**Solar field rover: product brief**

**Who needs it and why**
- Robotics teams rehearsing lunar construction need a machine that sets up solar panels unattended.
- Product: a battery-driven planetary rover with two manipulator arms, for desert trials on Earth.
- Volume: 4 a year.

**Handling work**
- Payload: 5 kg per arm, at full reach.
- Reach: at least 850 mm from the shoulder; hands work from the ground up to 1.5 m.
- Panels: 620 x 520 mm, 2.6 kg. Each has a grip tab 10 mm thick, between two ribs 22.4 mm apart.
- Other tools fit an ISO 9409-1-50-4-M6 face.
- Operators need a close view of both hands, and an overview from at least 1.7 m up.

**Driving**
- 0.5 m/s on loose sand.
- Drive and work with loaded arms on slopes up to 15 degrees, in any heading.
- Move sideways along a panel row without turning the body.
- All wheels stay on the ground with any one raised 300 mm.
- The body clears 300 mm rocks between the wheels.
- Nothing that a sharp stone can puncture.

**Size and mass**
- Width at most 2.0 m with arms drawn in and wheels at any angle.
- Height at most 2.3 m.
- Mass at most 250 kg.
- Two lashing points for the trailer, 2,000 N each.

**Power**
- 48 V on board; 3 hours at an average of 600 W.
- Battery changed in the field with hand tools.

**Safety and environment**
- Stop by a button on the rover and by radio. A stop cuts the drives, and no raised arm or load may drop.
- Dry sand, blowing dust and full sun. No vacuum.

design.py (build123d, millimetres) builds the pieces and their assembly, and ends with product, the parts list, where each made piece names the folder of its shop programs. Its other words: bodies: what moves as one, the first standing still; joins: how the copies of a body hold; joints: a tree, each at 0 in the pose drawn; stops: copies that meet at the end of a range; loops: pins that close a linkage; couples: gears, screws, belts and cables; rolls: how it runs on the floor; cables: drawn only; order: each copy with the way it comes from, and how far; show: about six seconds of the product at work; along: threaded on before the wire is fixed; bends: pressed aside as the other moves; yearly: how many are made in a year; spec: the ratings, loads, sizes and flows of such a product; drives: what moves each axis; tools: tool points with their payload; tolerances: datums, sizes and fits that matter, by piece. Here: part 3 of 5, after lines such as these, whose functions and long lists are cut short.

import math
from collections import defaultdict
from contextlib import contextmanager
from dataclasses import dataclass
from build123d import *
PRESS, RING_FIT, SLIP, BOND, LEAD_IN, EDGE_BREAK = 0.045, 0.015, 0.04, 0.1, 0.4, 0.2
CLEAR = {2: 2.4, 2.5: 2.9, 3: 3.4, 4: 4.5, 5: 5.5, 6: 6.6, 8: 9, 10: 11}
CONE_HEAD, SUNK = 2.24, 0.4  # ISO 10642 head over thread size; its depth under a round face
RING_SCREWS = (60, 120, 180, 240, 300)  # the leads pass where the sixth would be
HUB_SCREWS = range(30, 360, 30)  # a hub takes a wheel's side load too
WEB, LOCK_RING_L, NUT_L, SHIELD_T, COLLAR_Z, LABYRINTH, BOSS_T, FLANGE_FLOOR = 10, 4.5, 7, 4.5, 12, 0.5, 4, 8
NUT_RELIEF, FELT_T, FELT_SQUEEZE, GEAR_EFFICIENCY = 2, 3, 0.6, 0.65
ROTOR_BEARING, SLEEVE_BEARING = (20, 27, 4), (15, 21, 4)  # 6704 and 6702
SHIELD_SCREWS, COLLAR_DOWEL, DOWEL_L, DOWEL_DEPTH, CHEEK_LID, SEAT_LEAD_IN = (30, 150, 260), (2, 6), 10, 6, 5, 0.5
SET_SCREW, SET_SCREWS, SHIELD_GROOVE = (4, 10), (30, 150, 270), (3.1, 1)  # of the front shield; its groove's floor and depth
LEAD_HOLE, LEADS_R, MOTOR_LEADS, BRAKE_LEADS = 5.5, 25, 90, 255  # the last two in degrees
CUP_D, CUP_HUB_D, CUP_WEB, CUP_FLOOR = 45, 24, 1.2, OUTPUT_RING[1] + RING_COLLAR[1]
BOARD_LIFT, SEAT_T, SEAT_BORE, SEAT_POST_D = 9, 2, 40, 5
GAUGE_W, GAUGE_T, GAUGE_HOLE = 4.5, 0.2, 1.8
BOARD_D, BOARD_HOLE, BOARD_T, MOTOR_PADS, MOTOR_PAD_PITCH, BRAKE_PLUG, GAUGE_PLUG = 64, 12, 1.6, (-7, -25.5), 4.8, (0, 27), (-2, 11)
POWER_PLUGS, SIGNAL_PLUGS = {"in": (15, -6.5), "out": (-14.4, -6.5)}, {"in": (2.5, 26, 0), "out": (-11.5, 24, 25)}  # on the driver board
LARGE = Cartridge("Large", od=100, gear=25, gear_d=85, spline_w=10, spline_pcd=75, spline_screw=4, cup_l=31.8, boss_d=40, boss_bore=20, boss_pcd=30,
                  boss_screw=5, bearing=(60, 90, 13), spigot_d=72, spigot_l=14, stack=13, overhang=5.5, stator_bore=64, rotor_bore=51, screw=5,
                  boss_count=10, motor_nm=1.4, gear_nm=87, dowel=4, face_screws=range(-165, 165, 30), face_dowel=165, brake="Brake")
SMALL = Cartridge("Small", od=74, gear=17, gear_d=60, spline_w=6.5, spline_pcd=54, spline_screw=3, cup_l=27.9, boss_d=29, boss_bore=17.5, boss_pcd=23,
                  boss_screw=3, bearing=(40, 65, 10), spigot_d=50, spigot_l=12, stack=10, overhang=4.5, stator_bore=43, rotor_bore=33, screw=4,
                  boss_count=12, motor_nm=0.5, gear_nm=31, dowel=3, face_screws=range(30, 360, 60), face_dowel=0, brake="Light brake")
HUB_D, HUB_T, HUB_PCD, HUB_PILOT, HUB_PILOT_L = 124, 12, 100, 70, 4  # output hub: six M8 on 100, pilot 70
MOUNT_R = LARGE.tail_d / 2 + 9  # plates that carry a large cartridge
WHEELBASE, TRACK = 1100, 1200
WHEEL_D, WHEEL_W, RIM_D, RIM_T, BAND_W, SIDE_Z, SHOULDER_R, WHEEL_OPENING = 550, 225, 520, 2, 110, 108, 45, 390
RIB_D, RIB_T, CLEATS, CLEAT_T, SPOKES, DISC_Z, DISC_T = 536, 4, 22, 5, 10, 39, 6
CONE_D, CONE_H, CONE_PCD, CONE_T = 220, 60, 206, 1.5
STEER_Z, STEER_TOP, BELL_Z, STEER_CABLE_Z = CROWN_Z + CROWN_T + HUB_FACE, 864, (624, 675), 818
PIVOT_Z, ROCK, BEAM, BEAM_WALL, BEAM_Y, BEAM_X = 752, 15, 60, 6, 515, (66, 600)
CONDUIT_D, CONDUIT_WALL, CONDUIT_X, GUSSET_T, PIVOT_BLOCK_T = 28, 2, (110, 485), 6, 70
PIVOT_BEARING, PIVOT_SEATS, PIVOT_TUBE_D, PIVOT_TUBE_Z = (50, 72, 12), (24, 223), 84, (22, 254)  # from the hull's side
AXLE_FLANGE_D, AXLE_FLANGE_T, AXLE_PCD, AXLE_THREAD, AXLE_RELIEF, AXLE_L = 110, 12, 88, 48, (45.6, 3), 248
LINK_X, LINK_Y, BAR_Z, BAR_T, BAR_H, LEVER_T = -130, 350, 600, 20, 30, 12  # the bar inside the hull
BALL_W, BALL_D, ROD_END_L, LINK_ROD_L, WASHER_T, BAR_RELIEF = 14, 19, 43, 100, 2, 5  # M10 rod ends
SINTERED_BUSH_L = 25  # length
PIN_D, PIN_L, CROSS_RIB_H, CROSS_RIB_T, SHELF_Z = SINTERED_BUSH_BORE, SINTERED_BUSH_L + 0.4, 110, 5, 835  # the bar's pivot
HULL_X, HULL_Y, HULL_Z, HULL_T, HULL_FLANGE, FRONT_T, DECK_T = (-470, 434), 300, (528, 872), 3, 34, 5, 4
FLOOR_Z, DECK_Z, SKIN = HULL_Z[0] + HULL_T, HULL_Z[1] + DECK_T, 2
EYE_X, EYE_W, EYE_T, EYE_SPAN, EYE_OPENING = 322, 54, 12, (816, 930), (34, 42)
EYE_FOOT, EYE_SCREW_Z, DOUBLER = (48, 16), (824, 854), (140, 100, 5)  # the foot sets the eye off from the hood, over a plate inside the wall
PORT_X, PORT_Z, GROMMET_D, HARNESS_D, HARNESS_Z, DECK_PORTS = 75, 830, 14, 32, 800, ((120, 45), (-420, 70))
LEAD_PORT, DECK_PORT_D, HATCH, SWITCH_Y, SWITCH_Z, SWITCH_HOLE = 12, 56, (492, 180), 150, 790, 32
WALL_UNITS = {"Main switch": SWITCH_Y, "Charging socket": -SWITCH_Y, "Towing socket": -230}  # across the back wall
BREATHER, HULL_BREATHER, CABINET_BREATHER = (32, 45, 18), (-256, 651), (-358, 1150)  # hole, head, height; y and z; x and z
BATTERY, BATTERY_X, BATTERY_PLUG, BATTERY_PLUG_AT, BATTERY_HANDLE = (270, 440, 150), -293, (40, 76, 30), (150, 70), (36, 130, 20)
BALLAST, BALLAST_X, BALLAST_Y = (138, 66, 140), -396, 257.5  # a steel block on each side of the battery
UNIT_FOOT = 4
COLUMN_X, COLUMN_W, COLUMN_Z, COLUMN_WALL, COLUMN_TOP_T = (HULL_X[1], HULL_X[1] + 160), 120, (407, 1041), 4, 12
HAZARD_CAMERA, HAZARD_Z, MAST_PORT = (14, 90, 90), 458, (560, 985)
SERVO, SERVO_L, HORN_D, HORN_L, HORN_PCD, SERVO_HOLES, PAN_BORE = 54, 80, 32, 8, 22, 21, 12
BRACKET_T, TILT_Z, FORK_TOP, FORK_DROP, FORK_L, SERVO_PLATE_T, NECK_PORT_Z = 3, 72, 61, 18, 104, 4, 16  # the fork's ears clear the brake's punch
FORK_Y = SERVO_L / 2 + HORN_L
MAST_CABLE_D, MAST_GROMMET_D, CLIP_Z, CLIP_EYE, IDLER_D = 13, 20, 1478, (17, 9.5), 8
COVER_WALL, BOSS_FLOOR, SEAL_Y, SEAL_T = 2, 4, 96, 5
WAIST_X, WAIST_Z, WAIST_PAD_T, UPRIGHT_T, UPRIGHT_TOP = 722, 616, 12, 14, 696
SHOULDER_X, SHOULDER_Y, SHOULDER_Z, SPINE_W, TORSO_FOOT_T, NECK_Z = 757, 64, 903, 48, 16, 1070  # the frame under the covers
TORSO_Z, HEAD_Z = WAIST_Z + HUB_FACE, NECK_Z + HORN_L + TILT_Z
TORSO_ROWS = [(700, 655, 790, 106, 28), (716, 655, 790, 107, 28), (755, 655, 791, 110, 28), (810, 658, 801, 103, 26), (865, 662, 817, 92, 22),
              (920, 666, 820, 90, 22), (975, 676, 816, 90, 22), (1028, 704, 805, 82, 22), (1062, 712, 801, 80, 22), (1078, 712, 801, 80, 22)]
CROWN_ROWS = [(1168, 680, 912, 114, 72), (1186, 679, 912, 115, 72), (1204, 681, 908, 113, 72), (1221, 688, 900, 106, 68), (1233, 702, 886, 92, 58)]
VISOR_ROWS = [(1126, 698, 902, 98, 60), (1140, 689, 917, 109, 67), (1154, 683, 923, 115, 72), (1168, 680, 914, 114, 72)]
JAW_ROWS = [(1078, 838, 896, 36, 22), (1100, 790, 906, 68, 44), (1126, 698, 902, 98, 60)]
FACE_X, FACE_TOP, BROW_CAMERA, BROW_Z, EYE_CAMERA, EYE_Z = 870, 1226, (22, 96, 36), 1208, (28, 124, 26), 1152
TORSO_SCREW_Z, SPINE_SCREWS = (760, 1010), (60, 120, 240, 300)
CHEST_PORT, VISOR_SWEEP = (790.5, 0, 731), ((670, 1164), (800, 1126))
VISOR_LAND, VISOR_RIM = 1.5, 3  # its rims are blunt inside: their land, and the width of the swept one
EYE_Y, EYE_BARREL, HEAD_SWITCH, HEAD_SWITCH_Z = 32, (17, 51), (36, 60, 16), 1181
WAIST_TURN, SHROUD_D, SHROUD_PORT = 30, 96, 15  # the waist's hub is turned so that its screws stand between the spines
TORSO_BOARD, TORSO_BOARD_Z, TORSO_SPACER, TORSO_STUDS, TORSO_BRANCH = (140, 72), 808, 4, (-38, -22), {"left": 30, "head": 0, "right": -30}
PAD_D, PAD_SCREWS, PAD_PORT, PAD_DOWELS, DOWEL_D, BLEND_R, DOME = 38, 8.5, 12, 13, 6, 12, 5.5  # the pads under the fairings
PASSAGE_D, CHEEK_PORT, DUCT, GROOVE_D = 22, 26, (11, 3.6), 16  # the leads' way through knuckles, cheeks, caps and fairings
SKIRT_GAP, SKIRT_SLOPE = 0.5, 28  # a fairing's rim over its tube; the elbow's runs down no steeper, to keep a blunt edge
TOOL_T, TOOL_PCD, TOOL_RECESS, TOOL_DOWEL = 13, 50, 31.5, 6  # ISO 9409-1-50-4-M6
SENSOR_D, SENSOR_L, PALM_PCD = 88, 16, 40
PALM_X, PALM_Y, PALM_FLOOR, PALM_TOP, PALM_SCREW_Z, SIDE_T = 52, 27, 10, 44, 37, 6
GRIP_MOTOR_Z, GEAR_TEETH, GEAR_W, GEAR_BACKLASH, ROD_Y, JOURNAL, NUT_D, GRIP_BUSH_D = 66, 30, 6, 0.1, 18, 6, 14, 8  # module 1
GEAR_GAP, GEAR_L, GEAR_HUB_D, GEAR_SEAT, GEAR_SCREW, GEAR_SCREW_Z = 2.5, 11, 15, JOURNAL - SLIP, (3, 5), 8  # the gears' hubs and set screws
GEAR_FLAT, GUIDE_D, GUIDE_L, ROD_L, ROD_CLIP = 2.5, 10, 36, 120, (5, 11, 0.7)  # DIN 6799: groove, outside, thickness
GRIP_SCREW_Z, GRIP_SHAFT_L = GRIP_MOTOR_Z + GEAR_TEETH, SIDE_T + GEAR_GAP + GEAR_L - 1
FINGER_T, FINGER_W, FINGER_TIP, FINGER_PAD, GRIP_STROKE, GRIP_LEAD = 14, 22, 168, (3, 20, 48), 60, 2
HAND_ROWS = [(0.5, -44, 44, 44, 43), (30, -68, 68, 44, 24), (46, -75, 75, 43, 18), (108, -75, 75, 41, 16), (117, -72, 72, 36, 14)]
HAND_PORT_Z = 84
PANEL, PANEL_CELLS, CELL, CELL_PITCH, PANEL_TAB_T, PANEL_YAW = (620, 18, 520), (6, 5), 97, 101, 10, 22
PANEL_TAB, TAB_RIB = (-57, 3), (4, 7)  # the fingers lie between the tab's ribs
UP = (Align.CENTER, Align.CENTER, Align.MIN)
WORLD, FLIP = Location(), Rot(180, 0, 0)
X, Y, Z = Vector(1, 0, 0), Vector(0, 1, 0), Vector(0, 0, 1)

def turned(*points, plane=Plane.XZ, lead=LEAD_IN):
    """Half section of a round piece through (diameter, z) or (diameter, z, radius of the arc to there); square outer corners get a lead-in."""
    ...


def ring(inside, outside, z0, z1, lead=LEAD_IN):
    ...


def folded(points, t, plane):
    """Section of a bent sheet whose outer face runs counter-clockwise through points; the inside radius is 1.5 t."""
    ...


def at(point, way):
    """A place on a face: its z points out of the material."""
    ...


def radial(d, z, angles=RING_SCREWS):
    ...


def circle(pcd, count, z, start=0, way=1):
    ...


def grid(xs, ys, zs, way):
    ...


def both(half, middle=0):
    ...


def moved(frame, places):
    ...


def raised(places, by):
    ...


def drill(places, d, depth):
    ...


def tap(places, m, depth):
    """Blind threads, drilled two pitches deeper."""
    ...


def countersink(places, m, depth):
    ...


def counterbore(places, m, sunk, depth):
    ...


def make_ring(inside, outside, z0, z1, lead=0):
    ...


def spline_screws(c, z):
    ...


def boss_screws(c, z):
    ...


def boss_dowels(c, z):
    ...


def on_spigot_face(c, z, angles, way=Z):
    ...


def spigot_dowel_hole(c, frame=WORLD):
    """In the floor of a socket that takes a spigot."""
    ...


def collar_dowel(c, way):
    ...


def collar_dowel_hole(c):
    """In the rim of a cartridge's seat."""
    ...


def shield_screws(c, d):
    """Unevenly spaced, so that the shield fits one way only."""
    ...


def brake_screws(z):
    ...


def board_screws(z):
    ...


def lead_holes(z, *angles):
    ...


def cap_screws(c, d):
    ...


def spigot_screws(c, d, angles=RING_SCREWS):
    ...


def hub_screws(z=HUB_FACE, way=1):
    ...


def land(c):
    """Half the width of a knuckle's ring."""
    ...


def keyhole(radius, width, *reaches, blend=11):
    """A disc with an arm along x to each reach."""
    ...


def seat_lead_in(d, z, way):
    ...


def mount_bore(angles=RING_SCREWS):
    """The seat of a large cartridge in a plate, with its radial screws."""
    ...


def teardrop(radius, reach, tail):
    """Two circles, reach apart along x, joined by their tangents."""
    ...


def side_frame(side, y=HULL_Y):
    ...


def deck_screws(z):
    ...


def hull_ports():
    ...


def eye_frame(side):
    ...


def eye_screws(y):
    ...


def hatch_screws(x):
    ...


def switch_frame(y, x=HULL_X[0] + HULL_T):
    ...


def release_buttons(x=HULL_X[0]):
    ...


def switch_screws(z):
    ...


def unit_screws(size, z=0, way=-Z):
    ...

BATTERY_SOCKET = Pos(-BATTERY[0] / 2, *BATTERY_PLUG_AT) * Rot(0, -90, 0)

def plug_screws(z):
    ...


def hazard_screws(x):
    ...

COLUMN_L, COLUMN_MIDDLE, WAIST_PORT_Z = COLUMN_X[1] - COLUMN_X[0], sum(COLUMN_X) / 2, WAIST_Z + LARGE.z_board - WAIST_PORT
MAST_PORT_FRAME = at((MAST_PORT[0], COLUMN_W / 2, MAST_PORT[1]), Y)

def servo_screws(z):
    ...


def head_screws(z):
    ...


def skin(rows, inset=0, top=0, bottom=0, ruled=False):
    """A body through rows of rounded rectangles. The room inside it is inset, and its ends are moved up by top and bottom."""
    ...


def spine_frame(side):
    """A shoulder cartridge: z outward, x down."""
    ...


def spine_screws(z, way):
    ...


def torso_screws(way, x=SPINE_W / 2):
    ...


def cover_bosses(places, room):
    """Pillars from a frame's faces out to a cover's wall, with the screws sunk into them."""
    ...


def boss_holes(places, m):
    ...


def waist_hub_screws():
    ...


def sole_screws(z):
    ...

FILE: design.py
def make_torso_sole():
    """Lies on the foot and closes the torso's underside out to the covers."""
    low, (_, back, front, half, corner), inset = TORSO_Z + TORSO_FOOT_T, TORSO_ROWS[1], COVER_WALL + 1
    with BuildPart() as sole:
        with BuildSketch(Plane.XY.offset(low)):
            with Locations(((back + front) / 2, 0)):
                RectangleRounded(front - back - 2 * inset, 2 * (half - inset), corner - inset)
            with Locations((WAIST_X, 0)):
                Circle(HUB_PCD / 2 + 7.5, mode=Mode.SUBTRACT)  # round the hub's screws
            with Locations((SHOULDER_X, 0)):
                Rectangle(SPINE_W + 0.6, 2 * (SHOULDER_Y + COLLAR_Z + 0.3), mode=Mode.SUBTRACT)  # the spines stand here
        extrude(amount=SKIN)
        drill(sole_screws(low + SKIN), CLEAR[3], SKIN)
    return sole.part


def make_torso_foot():
    with BuildPart() as foot:
        with BuildSketch(Plane((WAIST_X, 0, TORSO_Z))):
            RectangleRounded(HUB_D, 2 * (SHOULDER_Y + COLLAR_Z), 8)
        extrude(amount=TORSO_FOOT_T)
        drill([at((WAIST_X, 0, TORSO_Z), -Z)], HUB_PILOT, HUB_PILOT_L + 1)
        drill([at((WAIST_X, 0, TORSO_Z), -Z)], MAST_GROMMET_D, TORSO_FOOT_T)
        drill(waist_hub_screws(), CLEAR[8], TORSO_FOOT_T)
        counterbore(spine_screws(TORSO_Z, -Z), 8, 8.5, TORSO_FOOT_T)
        tap(sole_screws(TORSO_Z + TORSO_FOOT_T), 3, 7)
    return foot.part


TORSO_POWER = Plane((SHOULDER_X - SPINE_W / 2 - TORSO_SPACER - BOARD_T, 0, TORSO_BOARD_Z), x_dir=Y, z_dir=X).location


def torso_board_screws(z):
    return grid(both(SHOULDER_Y), both(TORSO_BOARD[1] / 2 - 8), [z], -Z)


def make_torso_board():
    """Behind the spines; its fuses and sockets look forward between them."""
    with BuildPart() as board:
        Box(*TORSO_BOARD, BOARD_T, align=UP)
        drill(torso_board_screws(0), 3.2, BOARD_T)
    return board.part


def shroud_screws():
    return [p for side in (1, -1) for p in moved(Pos(-SHOULDER_X, 0, -SHOULDER_Z) * spine_frame(side), cap_screws(LARGE, SHROUD_D)) if p.position.X > 0]


SHROUD_GROMMET = Rot(0, 180 - SHROUD_PORT, 0) * Pos(0, 0, SHROUD_D / 2)


def make_shoulder_shroud():
    """One of two equal halves of a drum that closes the backs of both shoulder cartridges; y is their axis."""
    with BuildPart() as shroud:
        revolve(turned(*[(d, y) for d, way in ((LARGE.tail_d, 1), (SHROUD_D, -1)) for y in both(SHOULDER_Y - COLLAR_Z - 0.3)[::way]], plane=Plane.XY, lead=0), Axis.Y)
        split(bisect_by=Plane.YZ)
        countersink(shroud_screws(), 2.5, 4)
        drill([SHROUD_GROMMET], GROMMET_D, 4)
    return shroud.part


def make_spine():
    low, own = TORSO_Z + TORSO_FOOT_T, spine_frame(1).inverse()
    left = lambda places: [own * p for p in places if p.position.Y > 0]
    with BuildPart() as spine:
        extrude(keyhole(MOUNT_R, SPINE_W, SHOULDER_Z - low, SHOULDER_Z - NECK_Z), COLLAR_Z, both=True)
        mount_bore(SPINE_SCREWS)
        tap(left(spine_screws(low, -Z)), 8, 15)
        tap(left(spine_screws(NECK_Z, Z) + torso_screws(1) + torso_screws(-1)), 4, 10)
        for turn in (WORLD, FLIP):  # the same piece serves left and right
            tap(moved(turn, left(moved(TORSO_POWER, torso_board_screws(BOARD_T + TORSO_SPACER)))), 3, 8)
    return spine.part


def make_neck_plate():
    """Carries the head and closes the top of the torso."""
    top, (_, back, front, half, corner), inset = NECK_Z + SERVO_PLATE_T, TORSO_ROWS[-1], COVER_WALL + 1
    with BuildPart() as plate:
        with BuildSketch(Plane(((back + front) / 2, 0, NECK_Z))):
            RectangleRounded(front - back - 2 * inset, 2 * (half - inset), corner - inset)
        extrude(amount=SERVO_PLATE_T)
        drill([Pos(SHOULDER_X, 0, top)], HORN_D + 2, SERVO_PLATE_T)
        drill(spine_screws(top, Z) + moved(Pos(SHOULDER_X, 0), servo_screws(top)), CLEAR[4], SERVO_PLATE_T)
    return plate.part


def make_torso_cover(way):
    """The chest (1) or the back (-1); they part at the shoulder axis."""
    with BuildPart() as cover:
        add(skin(TORSO_ROWS))
        add(skin(TORSO_ROWS, COVER_WALL + 0.5), mode=Mode.SUBTRACT)
        split(bisect_by=Plane((SHOULDER_X + 0.3 * way, 0, 0), z_dir=X * way))
        drill([spine_frame(side) * Pos(0, 0, 60) for side in (1, -1)], LARGE.od + 2, 60)
        if way > 0:
            drill([at(CHEST_PORT, X)], LEAD_PORT, 2 * COVER_WALL)
        add(cover_bosses(torso_screws(way), skin(TORSO_ROWS, COVER_WALL / 2)))
        boss_holes(torso_screws(way), 4)
    return cover.part


def make_shoulder_seal():
    return make_ring(LARGE.od, LARGE.od + 10, 0, SEAL_T)


HEAD_FRAME = Pos(SHOULDER_X, 0, HEAD_Z)


def face_screws(z):
    return grid([FACE_X - 22], both(30), [z], -Z)


def head_camera_frame(z):
    return Pos(FACE_X, 0, z) * Rot(0, 90, 0)


def head_camera_screws(z):
    return grid([0], both(22.5), [z], -Z)


SWITCH_FRAME = head_camera_frame(HEAD_SWITCH_Z) * Pos(0, 0, -BRACKET_T) * FLIP


def neck_room():
    """What the neck sweeps under the head."""
    with BuildSketch(Plane.XZ) as room, Locations((SHOULDER_X, HEAD_Z)):
        Circle(112)
        with Locations((0, -8)):
            Rectangle(240, 130, align=(Align.CENTER, Align.MIN), mode=Mode.SUBTRACT)
    return room.sketch


def make_head_crown():
    top, fork = CROWN_ROWS[-1][0], HEAD_Z + FORK_TOP
    with BuildPart() as crown:
        add(skin(CROWN_ROWS))
        add(skin(CROWN_ROWS, COVER_WALL + 1, -COVER_WALL), mode=Mode.SUBTRACT)
        with Locations(*moved(HEAD_FRAME, head_screws(FORK_TOP))):
            Cylinder(7, top - fork - 1, align=UP)
        with Locations(*face_screws(top - 1)):
            Cylinder(6, top - 1 - FACE_TOP, align=UP)
        boss_holes(moved(HEAD_FRAME, head_screws(FORK_TOP)), 3)
        countersink([p * FLIP for p in face_screws(top)], 3, top - FACE_TOP)
        with BuildSketch(Plane(head_camera_frame(BROW_Z - 1))):
            RectangleRounded(BROW_CAMERA[0] + 4, BROW_CAMERA[1] + 2, 2)
        extrude(amount=60, mode=Mode.SUBTRACT)
    return crown.part


def visor_seam():
    (back, high), (front, low) = VISOR_SWEEP
    return Plane((front, 0, low), z_dir=(high - low, 0, front - back))


def visor_band(keep):
    """The band round the head: the visor above a line that rises to the back, the jaw's cheeks below it."""
    with BuildPart(mode=Mode.PRIVATE) as band:
        add(skin(VISOR_ROWS))
        add(skin(VISOR_ROWS, 2 * COVER_WALL, -VISOR_LAND, VISOR_LAND), mode=Mode.SUBTRACT)
        for rim in (VISOR_ROWS[0], VISOR_ROWS[-1]):
            add(skin([rim, rim], 2 * COVER_WALL, VISOR_LAND, -VISOR_LAND, ruled=True), mode=Mode.SUBTRACT)
        split(bisect_by=visor_seam(), keep=keep)
    return band.part


def make_visor():
    with BuildPart() as visor:
        add(visor_band(Keep.TOP))
        extrude(section(skin(VISOR_ROWS, VISOR_RIM), visor_seam(), mode=Mode.PRIVATE), 2 * COVER_WALL, Z, both=True, mode=Mode.SUBTRACT)
        extrude(neck_room(), FORK_Y + 12, both=True, mode=Mode.SUBTRACT)
        drill(grid([FACE_X + 60], both(EYE_Y), [EYE_Z], X), EYE_BARREL[0] + 0.6, 40)  # the lenses end flush in these
    return visor.part


def make_jaw():
    with BuildPart() as jaw:
        add(skin(JAW_ROWS, ruled=True))
        add(skin(JAW_ROWS, 3 * COVER_WALL, bottom=COVER_WALL, ruled=True), mode=Mode.SUBTRACT)
        extrude(neck_room(), TORSO_ROWS[-1][3] + 3, both=True, mode=Mode.SUBTRACT)
        add(visor_band(Keep.BOTTOM))
        extrude(neck_room(), FORK_Y + 12, both=True, mode=Mode.SUBTRACT)
    return jaw.part


def make_face_plate():
    with BuildPart() as plate:
        extrude(folded([(FACE_X, EYE_Z - 12), (FACE_X, FACE_TOP), (FACE_X - 32, FACE_TOP)], BRACKET_T, Plane.XZ), 40, both=True)
        drill(face_screws(FACE_TOP - BRACKET_T), 3, BRACKET_T)
        drill([head_camera_frame(z) * p for z in (BROW_Z, HEAD_SWITCH_Z, EYE_Z) for p in head_camera_screws(-BRACKET_T)], CLEAR[3], BRACKET_T)
    return plate.part


def make_head_unit(size):
    with BuildPart() as unit:
        Box(*size, align=UP)
        chamfer(unit.edges().filter_by(Axis.X).group_by(Axis.Z)[-1], 6)
        drill(head_camera_screws(0), 3, 7)
    return unit.part


def make_head_camera(size, reach):
    """Its lenses end at reach."""
    lenses = grid([0], both(EYE_Y), [0], Z)
    with BuildPart() as camera:
        add(make_head_unit(size))
        with Locations(*raised(lenses, 10)):
            Cylinder(EYE_BARREL[0] / 2, reach - 10, align=UP)
        drill(raised(lenses, reach), 13, 1)
    return camera.part


# ================================================================ arm links: z along the pitch axis
def knuckle_section(b):
    """About x, which points back along the roll axis: ball, blend, neck and socket."""
    c, end, seat, wall = b.joint, b.reach - b.joint.z_link, b.reach - b.joint.z_tip, b.joint.ball_r
    centre = Vector(math.sqrt((c.ball_r + BLEND_R) ** 2 - (c.neck_d / 2 + BLEND_R) ** 2), c.neck_d / 2 + BLEND_R)
    touch = centre.normalized() * c.ball_r
    return turned((0, -c.ball_r), (2 * c.ball_r, 0, c.ball_r), (2 * touch.Y, touch.X, c.ball_r), (c.neck_d, centre.X, -BLEND_R), (c.neck_d, end),
                  (c.spigot_d, end), (c.spigot_d, seat), (c.hollow_d, seat), (c.hollow_d, wall), (PASSAGE_D, wall), (PASSAGE_D, 18), (0, 18), plane=Plane.ZX)


def knuckle_frame(b):
    return Pos(0, 0, b.reach) * Rot(0, 90, 0)


def groove_x(c):
    """Centre of the groove in a knuckle's bore that takes the leads to the cap."""
    return (c.tail_d - GROOVE_D) / 2 + DUCT[1] + 0.4


def make_knuckle(b):
    c = b.joint
    with BuildPart() as knuckle:
        revolve(knuckle_section(b), Axis.X)
        Hole(c.tail_d / 2)
        drill([at((0, 0, way * c.ball_r), Z * way) for way in (1, -1)], c.od + 5, c.ball_r - land(c))
        drill([Pos(0, 0, c.ball_r)], c.od + 0.6, c.ball_r - COLLAR_Z)
        seat_lead_in(c.tail_d, COLLAR_Z, Z)
        with Locations(at((groove_x(c), 0, 0), -Z)):
            Cylinder(GROOVE_D / 2, land(c), align=UP, mode=Mode.SUBTRACT)
        collar_dowel_hole(c)
        spigot_dowel_hole(c, knuckle_frame(b).inverse())
        countersink(radial(2 * c.ball_r, 0), c.screw, 13)
        countersink(moved(knuckle_frame(b).inverse(), spigot_screws(c, c.neck_d)), c.screw, 8)
    return knuckle.part


def pad_screws(b, side, z):
    return grid(both(PAD_SCREWS, b.pad), both(PAD_SCREWS, side * b.offset), [z], Z)


def pad_dowels(b, side, z):
    return grid(both(PAD_DOWELS, b.pad), [side * b.offset], [z], Z)


def fairing_screws(b, side, z):
    return moved(Rot(0, 0, side * b.lean), grid([b.joint.neck_d / 2 + 9], both(11), [z], Z))


def tube_frame(b, side):
    return Pos(b.web, side * b.offset, 0) * Rot(0, 90, 0) * Rot(0, 0, 180)


def make_cheek(b, side=1):
    """A closed cup over the spigot, screwed to its face, with an arm out to the next tube."""
    c, lean, pad = b.joint, Rot(0, 0, side * b.lean), (b.pad, side * b.offset)
    with BuildPart() as cheek:
        extrude(lean * Pos(0, 0, c.z_link) * keyhole(c.neck_d / 2, PAD_D, b.span, blend=9), c.z_cheek - c.z_link)
        with Locations((*pad, b.flat)):
            Cylinder(PAD_D / 2, c.z_cheek - b.flat, align=UP)
        drill([at((0, 0, c.z_link), -Z)], c.spigot_d, c.spigot_l)
        seat_lead_in(c.spigot_d, c.z_link, -Z)
        drill([Pos(0, 0, c.z_cheek)], CHEEK_PORT, CHEEK_LID)
        countersink(moved(lean, on_spigot_face(c, c.z_cheek, c.face_screws)), c.screw, CHEEK_LID)
        drill(moved(lean, on_spigot_face(c, c.z_cheek, [c.face_dowel])), c.dowel, CHEEK_LID)
        counterbore(pad_screws(b, side, c.z_cheek), 5, c.z_cheek - b.flat - 20, c.z_cheek)
        drill([Pos(*pad, c.z_cheek)], PAD_PORT, c.z_cheek)
        drill(pad_dowels(b, side, c.z_cheek), DOWEL_D, c.z_cheek)
        tap(fairing_screws(b, side, c.z_cheek), 3, 8.5)
    return cheek.part

def make_tube(b):
    """In the frame of the roll cartridge that it holds; the cheek's pad sits in a spot face at +x."""
    c, end, own = b.roll, b.start - b.web, tube_frame(b, 1).inverse()
    with BuildPart() as tube:
        revolve(turned((0, end), (c.od - 2 * b.nose, end), (c.od, end + b.nose, b.nose), (c.od, COLLAR_Z), (c.tail_d, COLLAR_Z), (c.tail_d, c.z_end + 5),
                       (c.tail_d - 8, c.z_end + 1), (c.od - 30, c.z_end + 1), (c.od - 30, end + 6), (0, end + 6)), Axis.Z)
        drill(radial(c.od, b.pad - b.web, [0]), PAD_D + 0.2, c.od / 2 - b.flat)
        drill(radial(c.od, b.pad - b.web, [0]), PAD_PORT, 20)
        drill(moved(own, pad_screws(b, 1, b.flat)), 5, 16)
        drill(moved(own, pad_dowels(b, 1, b.flat)), DOWEL_D, 16)
        countersink(radial(c.od, 0), c.screw, 8)
        collar_dowel_hole(c)
    return tube.part


def fairing_body(b, side, inset):
    """A teardrop over the cheek: domed on top, its tail sloping down to the tube."""
    c, low, rise = b.joint, b.flat - 12, 10
    brow = c.z_cheek + DOME - rise
    levels = [(low + (brow - low) * k / 6, 0) for k in range(6)]
    levels += [(brow + (rise - inset) * math.sin(a), (15 - inset) * (1 - math.cos(a))) for a in map(math.radians, (0, 35, 62, 84))]
    levels[-1] = (brow + rise - inset, levels[-1][1])
    return Solid.make_loft([(Rot(0, 0, side * b.lean) * Pos(0, 0, z) * teardrop(c.od / 2 - inset - less, b.span + 0.55 * (c.z_cheek - z), 26 - inset - less)).outer_wire()
                            for z, less in levels])


def make_fairing(b, side=1):
    """Its roof lies flat on the cheek and closes the leads' duct all round."""
    c = b.joint
    with BuildPart() as fairing:
        add(fairing_body(b, side, 0))
        add(fairing_body(b, side, COVER_WALL).split(Plane.XY.offset(c.z_cheek), Keep.BOTTOM), mode=Mode.SUBTRACT)
        with BuildSketch(Plane(Rot(0, 0, side * b.lean) * Rot(90, 0, 0))):  # clear of the knuckle
            Polygon((-c.od, 0), (b.span + 6, 0), (max(b.span - 26, c.od / 2 + 4), c.z_link), (-c.od, c.z_link), align=None)
        extrude(amount=c.od, both=True, mode=Mode.SUBTRACT)
        with Locations(tube_frame(b, side)):
            Cylinder(b.roll.od / 2 + SKIRT_GAP, 2 * b.web, mode=Mode.SUBTRACT)
        if b.offset:
            with Locations(*[Pos(b.pad, side * b.offset) * Rot(-way * SKIRT_SLOPE, 0, 0) * Pos(0, way * b.roll.od / 4) for way in (1, -1)]):
                Box(b.web, b.roll.od / 2, b.roll.od / 2 + SKIRT_GAP / 2, align=UP, mode=Mode.SUBTRACT)
        with BuildSketch(Plane(Rot(0, 0, side * b.lean) * Pos(b.span / 2, 0, c.z_cheek))):
            SlotCenterToCenter(b.span, DUCT[0])
        extrude(amount=DUCT[1], mode=Mode.SUBTRACT)
        countersink(fairing_screws(b, side, c.z_cheek + DOME), 3, DOME)
    return fairing.part


# ================================================================ tool flange and gripper: z toward the finger tips, x the way they open
def make_tool_flange():
    c, face = SMALL, SMALL.z_tip + TOOL_T
    with BuildPart() as flange:
        revolve(turned((c.spigot_d, c.z_link), (c.neck_d, c.z_link), (c.neck_d, c.z_tip), (c.od, face - 3), (c.od, face), (TOOL_RECESS, face),
                       (TOOL_RECESS, c.z_tip), (c.spigot_d, c.z_tip)), Axis.Z)
        countersink(spigot_screws(c, c.neck_d), c.screw, 8)
        drill(circle(TOOL_PCD, 4, face, 45), 6, TOOL_T - 5)
        drill(circle(TOOL_PCD, 4, face, 45), 5, TOOL_T - 3)
        drill([Pos(TOOL_PCD / 2, 0, face)], TOOL_DOWEL, 6)
        spigot_dowel_hole(c)
    return flange.part


def make_force_sensor():
    with BuildPart() as sensor:
        revolve(turned((0, -3), (TOOL_RECESS - SLIP, -3), (TOOL_RECESS - SLIP, 0), (SENSOR_D, 0), (SENSOR_D, SENSOR_L), (0, SENSOR_L)), Axis.Z)
        drill([at((0, 0, -3), -Z), Pos(0, 0, SENSOR_L)], LEAD_PORT, 5)  # its two sockets
        counterbore(circle(TOOL_PCD, 4, SENSOR_L, 45), 6, SENSOR_L - 5, SENSOR_L)
        drill(palm_screws(SENSOR_L), 5, 11)
        drill([at((TOOL_PCD / 2, 0, 0), -Z)], TOOL_DOWEL + 0.05, 4.5)
    return sensor.part


def palm_screws(z):
    return circle(PALM_PCD, 4, z)


def side_screws(x):
    return grid([x], both(12), [PALM_SCREW_Z], X)


def hand_cover_screws():
    return grid(both(PALM_X - 6), [PALM_Y], [PALM_SCREW_Z], Y)


def along_x(x, z, y=0):
    return Pos(x, y, z) * Rot(0, 90, 0)


def make_palm():
    half = [(30, 0), (PALM_X, 28), (PALM_X, PALM_TOP), (PALM_X - 12, PALM_TOP), (PALM_X - 12, 28), (31, PALM_FLOOR)]
    with BuildPart() as palm:
        with BuildSketch(Plane.XZ) as outline:
            Polygon(*half, *[(-x, z) for x, z in half[::-1]], align=None)
            fillet([v for v in outline.vertices() if 0 < v.Y < PALM_TOP - 1], 7)
        extrude(amount=PALM_Y, both=True)
        drill(palm_screws(PALM_FLOOR), CLEAR[5], PALM_FLOOR)
        drill([Pos(0, 0, PALM_FLOOR)], GROMMET_D, PALM_FLOOR)
        for turn in (Rot(0, 0, 0), Rot(0, 0, 180)):
            drill(moved(turn, side_screws(PALM_X)), 4, 12)
            tap(moved(turn, hand_cover_screws()), 3, 7)
    return palm.part


def grip_motor_screws(x):
    return moved(along_x(x, GRIP_MOTOR_Z), circle(28, 4, 0, 45))


def make_gripper_side():
    outside, low, high = PALM_X + SIDE_T, PALM_SCREW_Z - 6, GRIP_SCREW_Z + 12
    with BuildPart() as plate:
        with BuildSketch(Plane.YZ.offset(PALM_X)), Locations((0, (low + high) / 2)):
            RectangleRounded(2 * PALM_Y, high - low, 5)
        extrude(amount=SIDE_T)
        drill(side_screws(outside), CLEAR[4], SIDE_T)
        drill([along_x(outside, GRIP_MOTOR_Z)], 16.1, SIDE_T)
        drill(grip_motor_screws(outside), CLEAR[3], SIDE_T)
        drill([along_x(outside, GRIP_SCREW_Z)], GRIP_BUSH_D, SIDE_T)
        drill([along_x(outside, GRIP_SCREW_Z, y) for y in both(ROD_Y)], JOURNAL, SIDE_T)
    return plate.part


def make_finger():
    """Its gripping face lies on x = 0."""
    low, high = both(10.5, GRIP_SCREW_Z)
    half = [(ROD_Y + 8, low), (ROD_Y + 8, high), (FINGER_W / 2, high), (FINGER_W / 2, FINGER_TIP)]
    with BuildPart() as finger:
        with BuildSketch(Plane.YZ) as outline:
            Polygon(*half, *[(-y, z) for y, z in half[::-1]], align=None)
            fillet(outline.vertices(), 5.5)
        extrude(amount=FINGER_T)
        drill([along_x(FINGER_T, GRIP_SCREW_Z)], NUT_D, FINGER_T)
        drill([along_x(FINGER_T, GRIP_SCREW_Z, ROD_Y)], GUIDE_D, FINGER_T)
        drill([along_x(FINGER_T, GRIP_SCREW_Z, -ROD_Y)], GUIDE_D + 1, FINGER_T)  # the other finger's guide passes here
    return finger.part


def make_finger_guide():
    """Long enough that a grip at the finger's tip doesn't cock it on its rod."""
    with BuildPart() as guide:
        Cylinder((GUIDE_D + PRESS) / 2, GUIDE_L, align=UP)
        chamfer(guide.edges().filter_by(GeomType.CIRCLE), LEAD_IN)
        Hole((JOURNAL + 0.05) / 2)
    return guide.part


def make_guide_rod():
    groove, _, t = ROD_CLIP
    with BuildPart() as rod:
        revolve(ring(0, JOURNAL, *both(ROD_L / 2)), Axis.Z)
        for way in (1, -1):
            revolve(ring(groove, JOURNAL, way * (PALM_X + SIDE_T), way * (PALM_X + SIDE_T + t + 0.05), 0), Axis.Z, mode=Mode.SUBTRACT)
    return rod.part


def make_rod_clip():
    groove, outside, t = ROD_CLIP
    with BuildPart() as clip:
        with BuildSketch():
            Circle(outside / 2)
            Circle(groove / 2, mode=Mode.SUBTRACT)
            Rectangle(outside, 0.82 * groove, align=(Align.MIN, Align.CENTER), mode=Mode.SUBTRACT)
        extrude(amount=t)
    return clip.part


def make_finger_pad():
    with BuildPart() as pad:
        with BuildSketch(Plane.YZ), Locations((0, FINGER_TIP - 1 - FINGER_PAD[2] / 2)):
            RectangleRounded(*FINGER_PAD[1:], 5)
        extrude(amount=-FINGER_PAD[0])
    return pad.part


def hand_port():
    """For greasing the lead screw."""
    (low, *_, wide, _), (high, *_, narrow, _) = HAND_ROWS[2:4]
    slope = (wide - narrow) / (high - low)
    return at((0, wide - slope * (HAND_PORT_Z - low), HAND_PORT_Z), (0, 1, slope))


def make_hand_cover():
    """One of two equal halves."""
    with BuildPart() as cover:
        add(skin(HAND_ROWS, ruled=True))
        add(skin(HAND_ROWS, COVER_WALL, -COVER_WALL, ruled=True), mode=Mode.SUBTRACT)
        split(bisect_by=Plane((0, 0.2, 0), z_dir=Y))
        add(cover_bosses(hand_cover_screws(), skin(HAND_ROWS, COVER_WALL / 2, ruled=True)))
        boss_holes(hand_cover_screws(), 3)
        drill([hand_port()], LEAD_PORT, 2 * COVER_WALL)
        with Locations((0, 0, HAND_ROWS[-1][0])):
            Box(GRIP_STROKE + 2 * (FINGER_T + FINGER_PAD[0] + 1), FINGER_W + 2, 10, mode=Mode.SUBTRACT)
    return cover.part


def gear_flat(z):
    with Locations((GEAR_FLAT + 1, 0, z)):
        Box(2, JOURNAL, GEAR_L, align=UP, mode=Mode.SUBTRACT)


def gear_bore():
    with BuildSketch(mode=Mode.PRIVATE) as bore:
        Circle(JOURNAL / 2)
        with Locations((GEAR_FLAT + SLIP + 1, 0)):
            Rectangle(2, JOURNAL, mode=Mode.SUBTRACT)
    return bore.sketch


def make_grip_motor_shaft():
    with BuildPart() as shaft:
        revolve(ring(0, GEAR_SEAT, -9.9, GRIP_SHAFT_L), Axis.Z)
        gear_flat(SIDE_T + GEAR_GAP)
    return shaft.part


def make_lead_screw():
    shoulder, end = PALM_X - 1.1, PALM_X + SIDE_T
    tip = end + GEAR_GAP + GEAR_L
    with BuildPart() as screw:
        revolve(turned((0, -end), (JOURNAL, -end), (JOURNAL, -shoulder), (8, -shoulder), (8, shoulder), (JOURNAL, shoulder), (JOURNAL, end + 1),
                       (GEAR_SEAT, end + 2), (GEAR_SEAT, tip), (0, tip), lead=0.2), Axis.Z)
        gear_flat(end + GEAR_GAP)
    return screw.part


def make_grip_motor():
    with BuildPart() as motor:
        revolve(turned((0, -84), (36, -84), (36, 0), (16, 0), (16, 2.5), (JOURNAL + 0.1, 2.5), (JOURNAL + 0.1, -10), (0, -10)), Axis.Z)
        drill(circle(28, 4, 0, 45), 3, 7)
    return motor.part


def make_grip_gear():
    """Involute teeth, module 1, 20 degrees. It slides on to the end of its shaft's flat, which drives it; a set screw on the flat holds it there."""
    pitch, pressure = GEAR_TEETH / 2, math.radians(20)
    base, root, tip = pitch * math.cos(pressure), pitch - 1.25, pitch + 1
    involute = lambda a: math.tan(a) - a
    half = lambda r: (math.pi / 2 - GEAR_BACKLASH) / (2 * pitch) + involute(pressure) - involute(math.acos(min(base / r, 1)))
    spot = lambda r, s: (r * math.cos(half(r)), s * r * math.sin(half(r)))
    with BuildPart() as gear:
        with BuildSketch(mode=Mode.PRIVATE) as tooth:
            with BuildLine():
                for s in (1, -1):
                    Line(spot(root - 0.5, s), spot(base, s))
                    ThreePointArc(spot(base, s), spot(pitch, s), spot(tip, s))
                for r in (root - 0.5, tip):
                    Line(spot(r, 1), spot(r, -1))
            make_face()
        with BuildSketch():
            Circle(root)
            with PolarLocations(0, GEAR_TEETH):
                add(tooth.sketch)
            add(gear_bore(), mode=Mode.SUBTRACT)
        extrude(amount=GEAR_W)
        with BuildSketch():
            Circle(GEAR_HUB_D / 2)
            add(gear_bore(), mode=Mode.SUBTRACT)
        extrude(amount=GEAR_L)
        drill(radial(GEAR_HUB_D, GEAR_SCREW_Z, [0]), GEAR_SCREW[0], GEAR_HUB_D / 2)
    return gear.part


# ================================================================ the solar panel in the left hand: z across it, from the tab
def make_panel_frame():
    height, thick, width = PANEL
    with BuildPart() as frame:
        Box(*PANEL, align=UP)
        with Locations((0, 4, 12)):
            Box(height - 24, thick, width - 24, align=UP, mode=Mode.SUBTRACT)
        with Locations(*[(-110, thick / 2 + 4, z) for z in (6, width - 6)]):
            Box(400, 8, 12)  # folded legs
        with BuildSketch(Plane(Rot(PANEL_YAW, 0, 0)).offset(PANEL_TAB[0])):
            Rectangle(PANEL_TAB_T, FINGER_W + 1)
            with GridLocations(0, FINGER_W + 0.4 + TAB_RIB[0], 1, 2):
                Rectangle(PANEL_TAB_T + 2 * TAB_RIB[1], TAB_RIB[0])
        extrude(amount=PANEL_TAB[1] - PANEL_TAB[0])
    return frame.part


def make_solar_cell():
    with BuildPart() as cell:
        with BuildSketch(Plane.XZ) as outline:
            Rectangle(CELL, CELL)
            chamfer(outline.vertices(), 6)
        extrude(amount=1)
    return cell.part


# ================================================================ where each copy goes, on which body, and in which order
PLACES, BODIES = defaultdict(list), defaultdict(list, hull=[])
JOINS, JOINTS, COUPLES, DRIVES, CABLES, TOOLS, LOOPS, BENDS, ORDER = [], [], [], [], [], [], [], [], []
OPEN_GROUPS = [ORDER]
SCREW_NAMES = {"ISO4762": "Cap screw", "ISO7380": "Button screw", "ISO10642": "Countersunk screw"}
SCREWS = {}


def point(frame, *xyz):
    return [round(v, 4) for v in (frame * Pos(*xyz)).position]


def toward(frame, way):
    return [round(v, 7) for v in (frame * Pos(way)).position - frame.position]


def copy_of(piece, place, body):
    PLACES[piece].append(place)
    BODIES[body].append(f"{piece}-{len(PLACES[piece])}")
    return BODIES[body][-1]


def step(names, frame=WORLD, way=Z, travel=150):
    OPEN_GROUPS[-1].append({"put": list(names), **({"from": toward(frame, way), "travel": travel} if OPEN_GROUPS[-1] else {})})


def by_way_of(frame, *moves):
    """Gives the last step a way in of several moves."""
    OPEN_GROUPS[-1][-1] = {"put": OPEN_GROUPS[-1][-1]["put"], "path": [toward(frame, move) for move in moves]}


def put(piece, place, body, way=Z, travel=150, **joined):
    """Fits one copy from the given side of its own frame; press=, glue=, solder= or weld= name what it is joined to."""
    name = copy_of(piece, place, body)
    step([name], place, way, travel)
    JOINS.extend([name, other, how] for how, others in joined.items() for other in ([others] if isinstance(others, str) else others))
    return name


def screw_in(standard, m, length, places, body, travel=0):
    piece = f"{SCREW_NAMES[standard]} M{m}x{length}"
    SCREWS[piece] = (standard, m, length)
    by_way = defaultdict(list)
    for place in raised(places, -SUNK if standard == "ISO10642" else 0):
        by_way[tuple(toward(place, Z))].append(copy_of(piece, place, body))
    for way, names in by_way.items():
        step(names, WORLD, Vector(way), travel or length + 2)


@contextmanager
def group(name, frame=WORLD, way=Z, travel=200):
    """What is put inside is built aside, then fitted as one."""
    OPEN_GROUPS.append([])
    yield
    steps = OPEN_GROUPS.pop()
    OPEN_GROUPS[-1].append({"group": name, "steps": steps})
    step(["@" + name], frame, way, travel)


def pair(pieces, place, bodies, way=Z, travel=150):
    """The fixed and the moving part of a bought unit."""
    names = [copy_of(piece, place, body) for piece, body in zip(pieces, bodies)]
    step(names, place, way, travel)
    return names


def hinge(name, on, frame, span=None, **more):
    JOINTS.append({"name": name, "type": "hinge", "on": on, "moves": name, "at": point(frame, 0, 0, 0), "axis": toward(frame, Z),
                   **({"range": sorted(span)} if span else {}), **more})


def cable(d, *way_points):
    """Each way point is (body, frame, place, direction)."""
    CABLES.append({"d": d, "finish": "black rubber",
                   "through": [[body, point(frame, *spot), toward(frame, Vector(way).normalized())] for body, frame, spot, way in way_points]})


def bundle(leads, *way_points):
    """Leads side by side, each (diameter, across, up). A way point that is a list gives each lead its own."""
    def beside(across, up, body, frame, spot, way):
        way = Vector(way).normalized()
        side = X if abs(way.Y) > 0.8 else Y
        side = (side - way * side.dot(way)).normalized()
        return body, frame, tuple(Vector(spot) + side * across + way.cross(side) * up), way

    for k, (d, *place) in enumerate(leads):
        cable(d, *[p[k] if isinstance(p, list) else beside(*place, *p) for p in way_points])


def rated_torque(c, ratio, speed):
    """The lesser of what the motor gives through the gear, and what the gear bears for its rated life at this output speed."""
    rpm = speed * ratio / 6
    return math.floor(min(c.motor_nm * ratio * GEAR_EFFICIENCY, c.gear_nm * (2000 / rpm) ** (1 / 3)))


def build_rotor(c, gear, frame, on, rotor):
    """The shaft with all that sits on it, from the wave nut to the motor's encoder ring. Returns the magnets and the wave generator."""
    level = lambda z: frame * Pos(0, 0, z)
    bearing = lambda z, way: pair(("Rotor bearing outer", "Rotor bearing inner"), level(z), (on, rotor), way)[1]
    shaft = put(f"{c.name} rotor shaft", frame, rotor)
    magnets = put(f"{c.name} magnet ring", frame, rotor, glue=shaft)
    JOINS.append([bearing(-ROTOR_BEARING[2], Z), shaft, "press"])
    put("Wave spacer", frame, rotor)
    put("Wave spring", frame, on)
    put(f"{c.name} front shield", frame, on)
    generator = put(f"Wave generator {gear}", frame, rotor)
    put("Sleeve seal", level(c.z_nose + 0.5), rotor, press=put("Wave nut", level(c.z_wave_nut), rotor))
    with group(f"{rotor} shield", frame, -Z):
        put(f"{c.name} shield", frame, on)
        JOINS.append([bearing(c.z_brake, -Z), shaft, "press"])
    pair((f"{c.brake} body", f"{c.brake} disc"), level(c.z_brake), (on, rotor), -Z)
    put("Board seat", level(c.z_tail), on, -Z)
    screw_in("ISO4762", 2.5, 16, moved(frame, brake_screws(c.z_tail - SEAT_T)), on)
    with group(f"{rotor} cup", frame, -Z):
        put("Motor encoder ring", level(c.z_encoder), rotor, -Z, glue=put("Encoder cup", level(c.z_encoder), rotor))
    return magnets, generator


def fit_cartridge(c, name, on, frame, angle, span, ratio, peak, speed, gauged=False):
    """Builds the cartridge of one axis and slides it into its link. Its output stands at angle; returns the output's frame."""
    out, rotor, size, gear = frame * Rot(0, 0, angle), f"{name} rotor", c.name, f"{c.gear}x{ratio}"
    with group(f"{name} cartridge", frame, Z, 90):
        housing = put(f"{size} housing", frame, on)
        put("Collar dowel", frame * collar_dowel(c, -Z), on, Z, 70, press=housing)
        stator = put(f"{size} stator", frame, on, -Z, glue=housing)
        put(f"Circular spline {gear}", frame, on)
        screw_in("ISO4762", c.spline_screw, 4 * c.spline_screw + 2, moved(frame, spline_screws(c, WEB / 2 + c.spline_w)), on)
        with group(f"{name} output", frame):  # the flexspline is still round as it enters the circular spline
            flange = put(f"{size} output flange", out, name)
            pair((f"{size} roller bearing outer", f"{size} roller bearing inner"), out * Pos(0, 0, c.z_bearing), (on, name), -Z)
            put(f"{size} lock ring", out * Pos(0, 0, c.z_boss), name, -Z)
            for place in boss_dowels(c, c.z_boss) + on_spigot_face(c, c.z_tip, [c.face_dowel]):
                put(f"Joint dowel {c.dowel}", out * place, name, Z, 20, press=flange)
            if gauged:
                with group(f"{name} flexspline", out, -Z):
                    cup = put(f"Flexspline {gear}", out, name)
                    put(f"{size} torque gauge", out, name, glue=cup)
            else:
                cup = put(f"Flexspline {gear}", out, name, -Z)
            screw_in("ISO4762", c.boss_screw, c.boss_screw_l, moved(out, boss_screws(c, c.z_boss - BOSS_T)), name)
        with group(f"{name} seal", frame):
            nut = put(f"{size} bearing nut", frame * Pos(0, 0, c.z_nut), on)
            put(f"{size} felt ring", frame * Pos(0, 0, c.z_nut + 0.5), on, -Z, glue=nut)
        with group(rotor, frame, -Z):  # the wave generator goes in last, turning slowly with the brake lifted
            magnets, generator = build_rotor(c, gear, frame, on, rotor)
        screw_in("ISO10642", 2, 6, moved(frame, shield_screws(c, c.tail_d)), on)
        for place in radial(c.groove_d + 2 * SET_SCREW[1], 0, SET_SCREWS):
            put("Shield set screw", frame * place, on, Z, 20)
        with group(f"{name} sleeve", frame, -Z):  # plain end first, the way the seal's lip points, until its bearing seats; then the glue is wicked in
            put(f"{size} cable sleeve", out, name, glue=flange)
            pair(("Sleeve bearing outer", "Sleeve bearing inner"), frame * Pos(0, 0, c.z_encoder + CUP_FLOOR), (rotor, name), -Z)
            put("Output encoder ring", frame * Pos(0, 0, c.z_encoder), name, -Z)
        with group(f"{name} boards", frame, -Z):
            driver = put("Driver board", frame * Pos(0, 0, c.z_board) * FLIP, on)
            put("Encoder board", frame * Pos(0, 0, c.z_board) * Rot(0, 0, 180), on, solder=driver)
        screw_in("ISO4762", 2.5, 6, moved(frame, board_screws(c.z_board - BOARD_T)), on)
    motor_way, brake_way = moved(frame, lead_holes(0, MOTOR_LEADS, BRAKE_LEADS))
    winding = c.stator_bore / 2 + 2  # the motor's leads pass shield and seat in glass-fibre sleeving
    cable(3, (on, frame, (0, winding, c.z_shield + 3), (0, LEADS_R - winding, -3)), *[(on, motor_way, (0, 0, z), -Z) for z in (c.z_shield - 1, c.z_tail)],
          (on, frame, (MOTOR_PADS[0] + MOTOR_PAD_PITCH, -MOTOR_PADS[1], c.z_board), -Z))
    cable(1.5, *[(on, brake_way, (1.5, 0, z), -Z) for z in (c.z_tail, c.z_tail - SEAT_T)], (on, frame, (BRAKE_PLUG[0] - 2, -BRAKE_PLUG[1], c.z_board + 1.6), X))
    if gauged:
        floor = c.z_bearing + FLANGE_FLOOR
        cable(1.5, (on, frame, (GAUGE_PLUG[0], -GAUGE_PLUG[1], c.z_board - 6), (0.5, 1, -1)), (on, frame, (4, 0, c.z_board), Z), (name, out, (4, 0, floor), Z),
              (name, out, (c.gauge_lead_r / 2 + 2, 0, floor + 6), X), *[(name, out, (c.gauge_lead_r, 0, z), -Z) for z in (floor, c.z_diaphragm + GAUGE_T)])
    hinge(name, on, frame, span)
    hinge(rotor, on, frame)
    COUPLES.append({"follows": rotor, "drive": name, "ratio": -ratio, "between": [generator, cup], "unit": True})
    DRIVES.append({"joint": name, "by": [stator, magnets], "rated": rated_torque(c, ratio, speed), "peak": peak, "speed": speed, "brake": True})
    return out


def screw_housing(c, frame, d, body, angles=RING_SCREWS, travel=0):
    screw_in("ISO10642", c.screw, max(n for n in (12, 16, 20) if n <= (d - c.tail_d) / 2 + 10), moved(frame, radial(d, 0, angles)), body, travel)


def screw_spigot(c, out, body, angles=RING_SCREWS, travel=60):
    screw_in("ISO10642", c.screw, 16, moved(out, spigot_screws(c, c.neck_d, angles)), body, travel)


def sockets(c, frame, body, end):
    """Where the three leads end on a driver board: two in the power plug, the third in the signal plug."""
    (x, y), (signal_x, signal_y, turn), z, sense = POWER_PLUGS[end], SIGNAL_PLUGS[end], BOARD_T + 2.6, 1 if end == "out" else -1
    board = frame * Pos(0, 0, c.z_board) * FLIP
    return [*[(body, board, (pin, y + 20, z), Y * sense) for pin in both(2.5, x)], (body, board * Pos(signal_x, signal_y) * Rot(0, 0, turn), (0, -3.5, z), Y * -sense)]


def leaving(c, frame, on, out):
    """The leads' way from a cartridge's board through its sleeve."""
    return [sockets(c, frame, on, "out"), (on, frame, (-2, -12, c.z_board - 8), Y), (on, frame, (0, 0, c.z_board + 1), Z), (out, frame, (0, 0, c.z_bearing + FLANGE_FLOOR), Z)]


def arriving(c, frame, body):
    """The leads' way from the rim of a cartridge's board into its sockets."""
    return [[(body, frame, (x, y, c.z_board - 7), -X) for x, y in ((17, -22), (21, -18), (11, -16))], sockets(c, frame, body, "in")]


def build_hull():
    tub = put("Hull tub", WORLD, "hull")
    with group("cross member", WORLD, X, 520):
        tube = put("Cross tube", side_frame(1, 0), "hull")
        for side in (1, -1):
            put("Cross tube end", side_frame(side, HULL_Y - HULL_T), "hull", weld=tube)
    pivot = Plane((LINK_X, 0, BAR_Z), x_dir=Y, z_dir=X).location
    for way in (1, -1):
        put("Cross rib", pivot * Pos(0, 0, way * (PIN_L + CROSS_RIB_T) / 2), "hull", Z * way, 600, weld=tub)
    shelf = put("Cross rib", Pos(HULL_X[1] - FRONT_T + FLOOR_Z - BAR_Z, 0, SHELF_Z) * Rot(0, 0, 90), "hull", -Y, weld=tub)
    put("Hull back", Pos(HULL_X[0], 0), "hull", -X, weld=tub)
    wall = put("Hull front", Pos(HULL_X[1] - FRONT_T, 0), "hull", X, weld=[tub, shelf])
    for side in (1, -1):
        put("Eye doubler", Pos(EYE_X, side * (HULL_Y - HULL_T - DOUBLER[2] / 2)), "hull", weld=[tub, shelf])
        by_way_of(WORLD, X * -100, Y * -60 * side, Z * 150)
    with group("column", WORLD, X):
        column = put("Column", WORLD, "hull", weld=wall)
        for piece, way in (("Column top", Z), ("Column sole", -Z), ("Waist pad", X)):
            put(piece, WORLD, "hull", way, weld=column)
    for place in deck_screws(HULL_Z[1] - HULL_T):
        put("Clinch nut", place * FLIP, "hull", press=tub)  # the sheet flows into its groove as it is pressed in
        by_way_of(WORLD, Z * -20, Y * -0.3 * place.position.Y)
    for place in hull_ports():
        put("Grommet", place, "hull", press=tub)
    put("Mast grommet", MAST_PORT_FRAME, "hull", press=column)
    put("Mast grommet", at((COLUMN_X[1], 0, WAIST_PORT_Z), X), "hull", press=column)
    put("Harness grommet", at((HULL_X[1] - FRONT_T, 0, HARNESS_Z), -X), "hull", press=wall)
    put("Breather", at((HULL_X[1], *HULL_BREATHER), X), "hull", Z, 40, press=wall)
    put("Hazard camera", WORLD, "hull", X)
    screw_in("ISO4762", 4, 20, hazard_screws(COLUMN_X[1] + HAZARD_CAMERA[0]), "hull")
    for side in (1, -1):
        put("Stub axle", side_frame(side), "hull")
        screw_in("ISO4762", 8, 25, moved(side_frame(side), circle(AXLE_PCD, 6, AXLE_FLANGE_T)), "hull")
        put("Lashing eye", eye_frame(side), "hull", Y, 40)
        screw_in("ISO4762", 6, 40, moved(eye_frame(side), eye_screws(EYE_FOOT[1] + EYE_T - 6.5)), "hull")
        for place in moved(eye_frame(side), eye_screws(-HULL_T - DOUBLER[2])):
            put("Lock nut", place * FLIP, "hull")
            by_way_of(WORLD, Y * -60 * side, X * -60, Z * 150)
    for piece, y in WALL_UNITS.items():
        put(piece, switch_frame(y), "hull", -Z, 60)
        screw_in("ISO7380", 4, 12, moved(switch_frame(y), switch_screws(HULL_T)), "hull")
    for place in release_buttons():
        put("Release button", place, "hull", Z, 60)
        put("Release button nut", place * Pos(0, 0, -HULL_T) * FLIP, "hull", Z, 60)
    with group("differential bar", WORLD, Y, 700):
        bar = put("Differential bar", Pos(LINK_X, 0, BAR_Z), "differential")
        put("Pivot bush", pivot * Pos(0, 0, -SINTERED_BUSH_L / 2), "differential", press=bar)
        put("Pivot pin", pivot, "hull")
    for way in (1, -1):
        screw_in("ISO4762", 8, 16, [at((LINK_X + way * (PIN_L / 2 + CROSS_RIB_T), 0, BAR_Z), X * way)], "hull")
    hinge("differential", "hull", pivot)
    for side in (1, -1):
        BENDS.append([put("Slot seal", Pos(LINK_X, 0, BAR_Z - PIVOT_Z) * side_frame(side), "hull", Z, 60, glue=tub), bar])
    for side in (1, -1):  # the blocks go in through the battery's opening
        put("Ballast", Pos(BALLAST_X, side * BALLAST_Y, FLOOR_Z), "hull")
        by_way_of(WORLD, Y * -70 * side, X * -160)
        screw_in("ISO4762", 8, 16, moved(Pos(BALLAST_X, side * BALLAST_Y, HULL_Z[0]), unit_screws(BALLAST)), "hull")
    put("Battery", PACK, "hull", -X, 340)
    screw_in("ISO4762", 6, 16, moved(Pos(BATTERY_X, 0, HULL_Z[0]), unit_screws(BATTERY)), "hull")
    put("Battery plug", PACK * BATTERY_SOCKET, "hull", Z, 80)
    screw_in("ISO4762", 4, 12, moved(PACK * BATTERY_SOCKET, plug_screws(UNIT_FOOT)), "hull", 60)
    put("Battery hatch", Pos(HULL_X[0], 0), "hull", -X)
    screw_in("ISO7380", 3, 6, hatch_screws(HULL_X[0] - HULL_T), "hull")


def steering_frame(end, side):
    return Pos(end * WHEELBASE / 2, side * TRACK / 2, STEER_Z) * Rot(0, 0, -90 * side) * FLIP


def build_rocker(hand, side):
    body, axle = f"{hand} rocker", side_frame(side)
    bearing = ("Pivot bearing outer", "Pivot bearing inner"), (body, "hull")
    with group(body, axle, Z, 260):
        tube = put("Pivot tube", axle, body)
        put("Rocker lever", side_frame(side, LINK_Y - (BALL_W + LEVER_T) / 2 - WASHER_T) * Rot(0, 0, 180), body, -Z, weld=tube)
        block = put("Pivot block", Pos(0, side * BEAM_Y, PIVOT_Z), body, Y * side, weld=tube)
        beams, housings = {}, {}
        for end in (1, -1):
            frame = Pos(0, side * BEAM_Y, PIVOT_Z) * Rot(0, 0, 90 - 90 * end)
            beams[end] = frame, put("Beam", frame, body, X, weld=block)
            put("Conduit", frame * along_x(0, (BEAM + CONDUIT_D) / 2), body, -X, weld=beams[end][1])
            gussets = [put("Gusset", steering_frame(end, side) * Pos(0, 0, STEER_Z - PIVOT_Z + z), body, way, weld=beams[end][1])
                       for z, way in ((BEAM / 2, Z), (-BEAM / 2 - GUSSET_T, -Z))]
            housings[end] = put("Steering housing", steering_frame(end, side), body, -X, weld=gussets)
        for end, (frame, beam) in beams.items():
            put("Beam plug", frame * along_x(BEAM_X[1], 0), body, press=beam)
            put("Grommet", steering_frame(end, side) * radial(LARGE.od, STEER_Z - STEER_CABLE_Z, [0])[0], body, press=housings[end])
        for z, way in zip(PIVOT_SEATS, (-Z, Z)):
            JOINS.append([pair(bearing[0], axle * Pos(0, 0, z), bearing[1], way)[0], tube, "press"])
    put("Axle nut", axle * Pos(0, 0, PIVOT_SEATS[1] + PIVOT_BEARING[2]), "hull")
    put("Pivot cap", axle * Pos(0, 0, PIVOT_TUBE_Z[1]), body, press=tube)
    hinge(body, "hull", axle, both(ROCK) if side > 0 else None)

    link, top, bottom = f"{hand} link", Pos(LINK_X, side * LINK_Y, PIVOT_Z) * FLIP, Pos(LINK_X, side * LINK_Y, BAR_Z)
    with group(link, WORLD, -X, 60):
        put("Link rod", Pos(LINK_X, side * LINK_Y, (PIVOT_Z + BAR_Z + LINK_ROD_L) / 2), link)
        for frame, holder in ((top, body), (bottom, "differential")):
            put("Link nut", frame * Pos(0, 0, ROD_END_L), link, -Z)
            pair(("Rod end body", "Rod end ball"), frame, (link, holder), -Z)
    for z, holder, way in ((PIVOT_Z, body, Z), (BAR_Z, "differential", -Z)):
        put("Link washer", at((LINK_X, side * (LINK_Y - BALL_W / 2), z), Y * -side), holder)
        by_way_of(WORLD, way * 60)
        screw_in("ISO4762", 10, 30, [at((LINK_X, side * (LINK_Y + BALL_W / 2), z), Y * side)], holder)
    JOINTS.append({"name": link, "type": "ball", "on": body, "moves": link, "at": point(top, 0, 0, 0), "axis": [0, 0, 1]})
    LOOPS.append({"between": [link, "differential"], "type": "ball", "at": point(bottom, 0, 0, 0), "axis": [0, 1, 0]})


def build_wheel(name, frame):
    with group(name, frame, Z, 260):
        band = put("Tread band", frame, name)
        put("Spoke disc", frame * Pos(0, 0, DISC_Z), name, weld=band)
        shoulders = []
        for half in (frame, frame * FLIP):
            rib = put("Tread rib", half * Pos(0, 0, BAND_W / 2), name, weld=band)
            shoulders.append(put("Wheel shoulder", half, name, weld=rib))
        # a cleat is welded on both flanks, from the tip of one end to the tip of the other
        cleats = [put("Cleat", frame * Rot(0, 0, k * 360 / CLEATS), name, X, 60, weld=[band, *shoulders]) for k in range(CLEATS)]
    screw_in("ISO4762", 8, 16, moved(frame, hub_screws(DISC_Z + DISC_T)), name, 120)
    put("Hub cone", frame * Pos(0, 0, DISC_Z + DISC_T), name)
    screw_in("ISO7380", 4, 8, moved(frame, circle(CONE_PCD, 3, DISC_Z + DISC_T + CONE_T)), name, 120)
    WHEELS.append([name, *cleats])


def fit_hub(out, body, travel=60):
    put("Output hub", out, body, Z, 40)
    screw_spigot(LARGE, out, body, HUB_SCREWS, travel)


def fit_cap(piece, c, frame, body):
    cap = put(piece, frame, body, -Z, 60)
    screw_in("ISO10642", 2.5, 8, moved(frame, cap_screws(c, c.od)), body)
    return cap
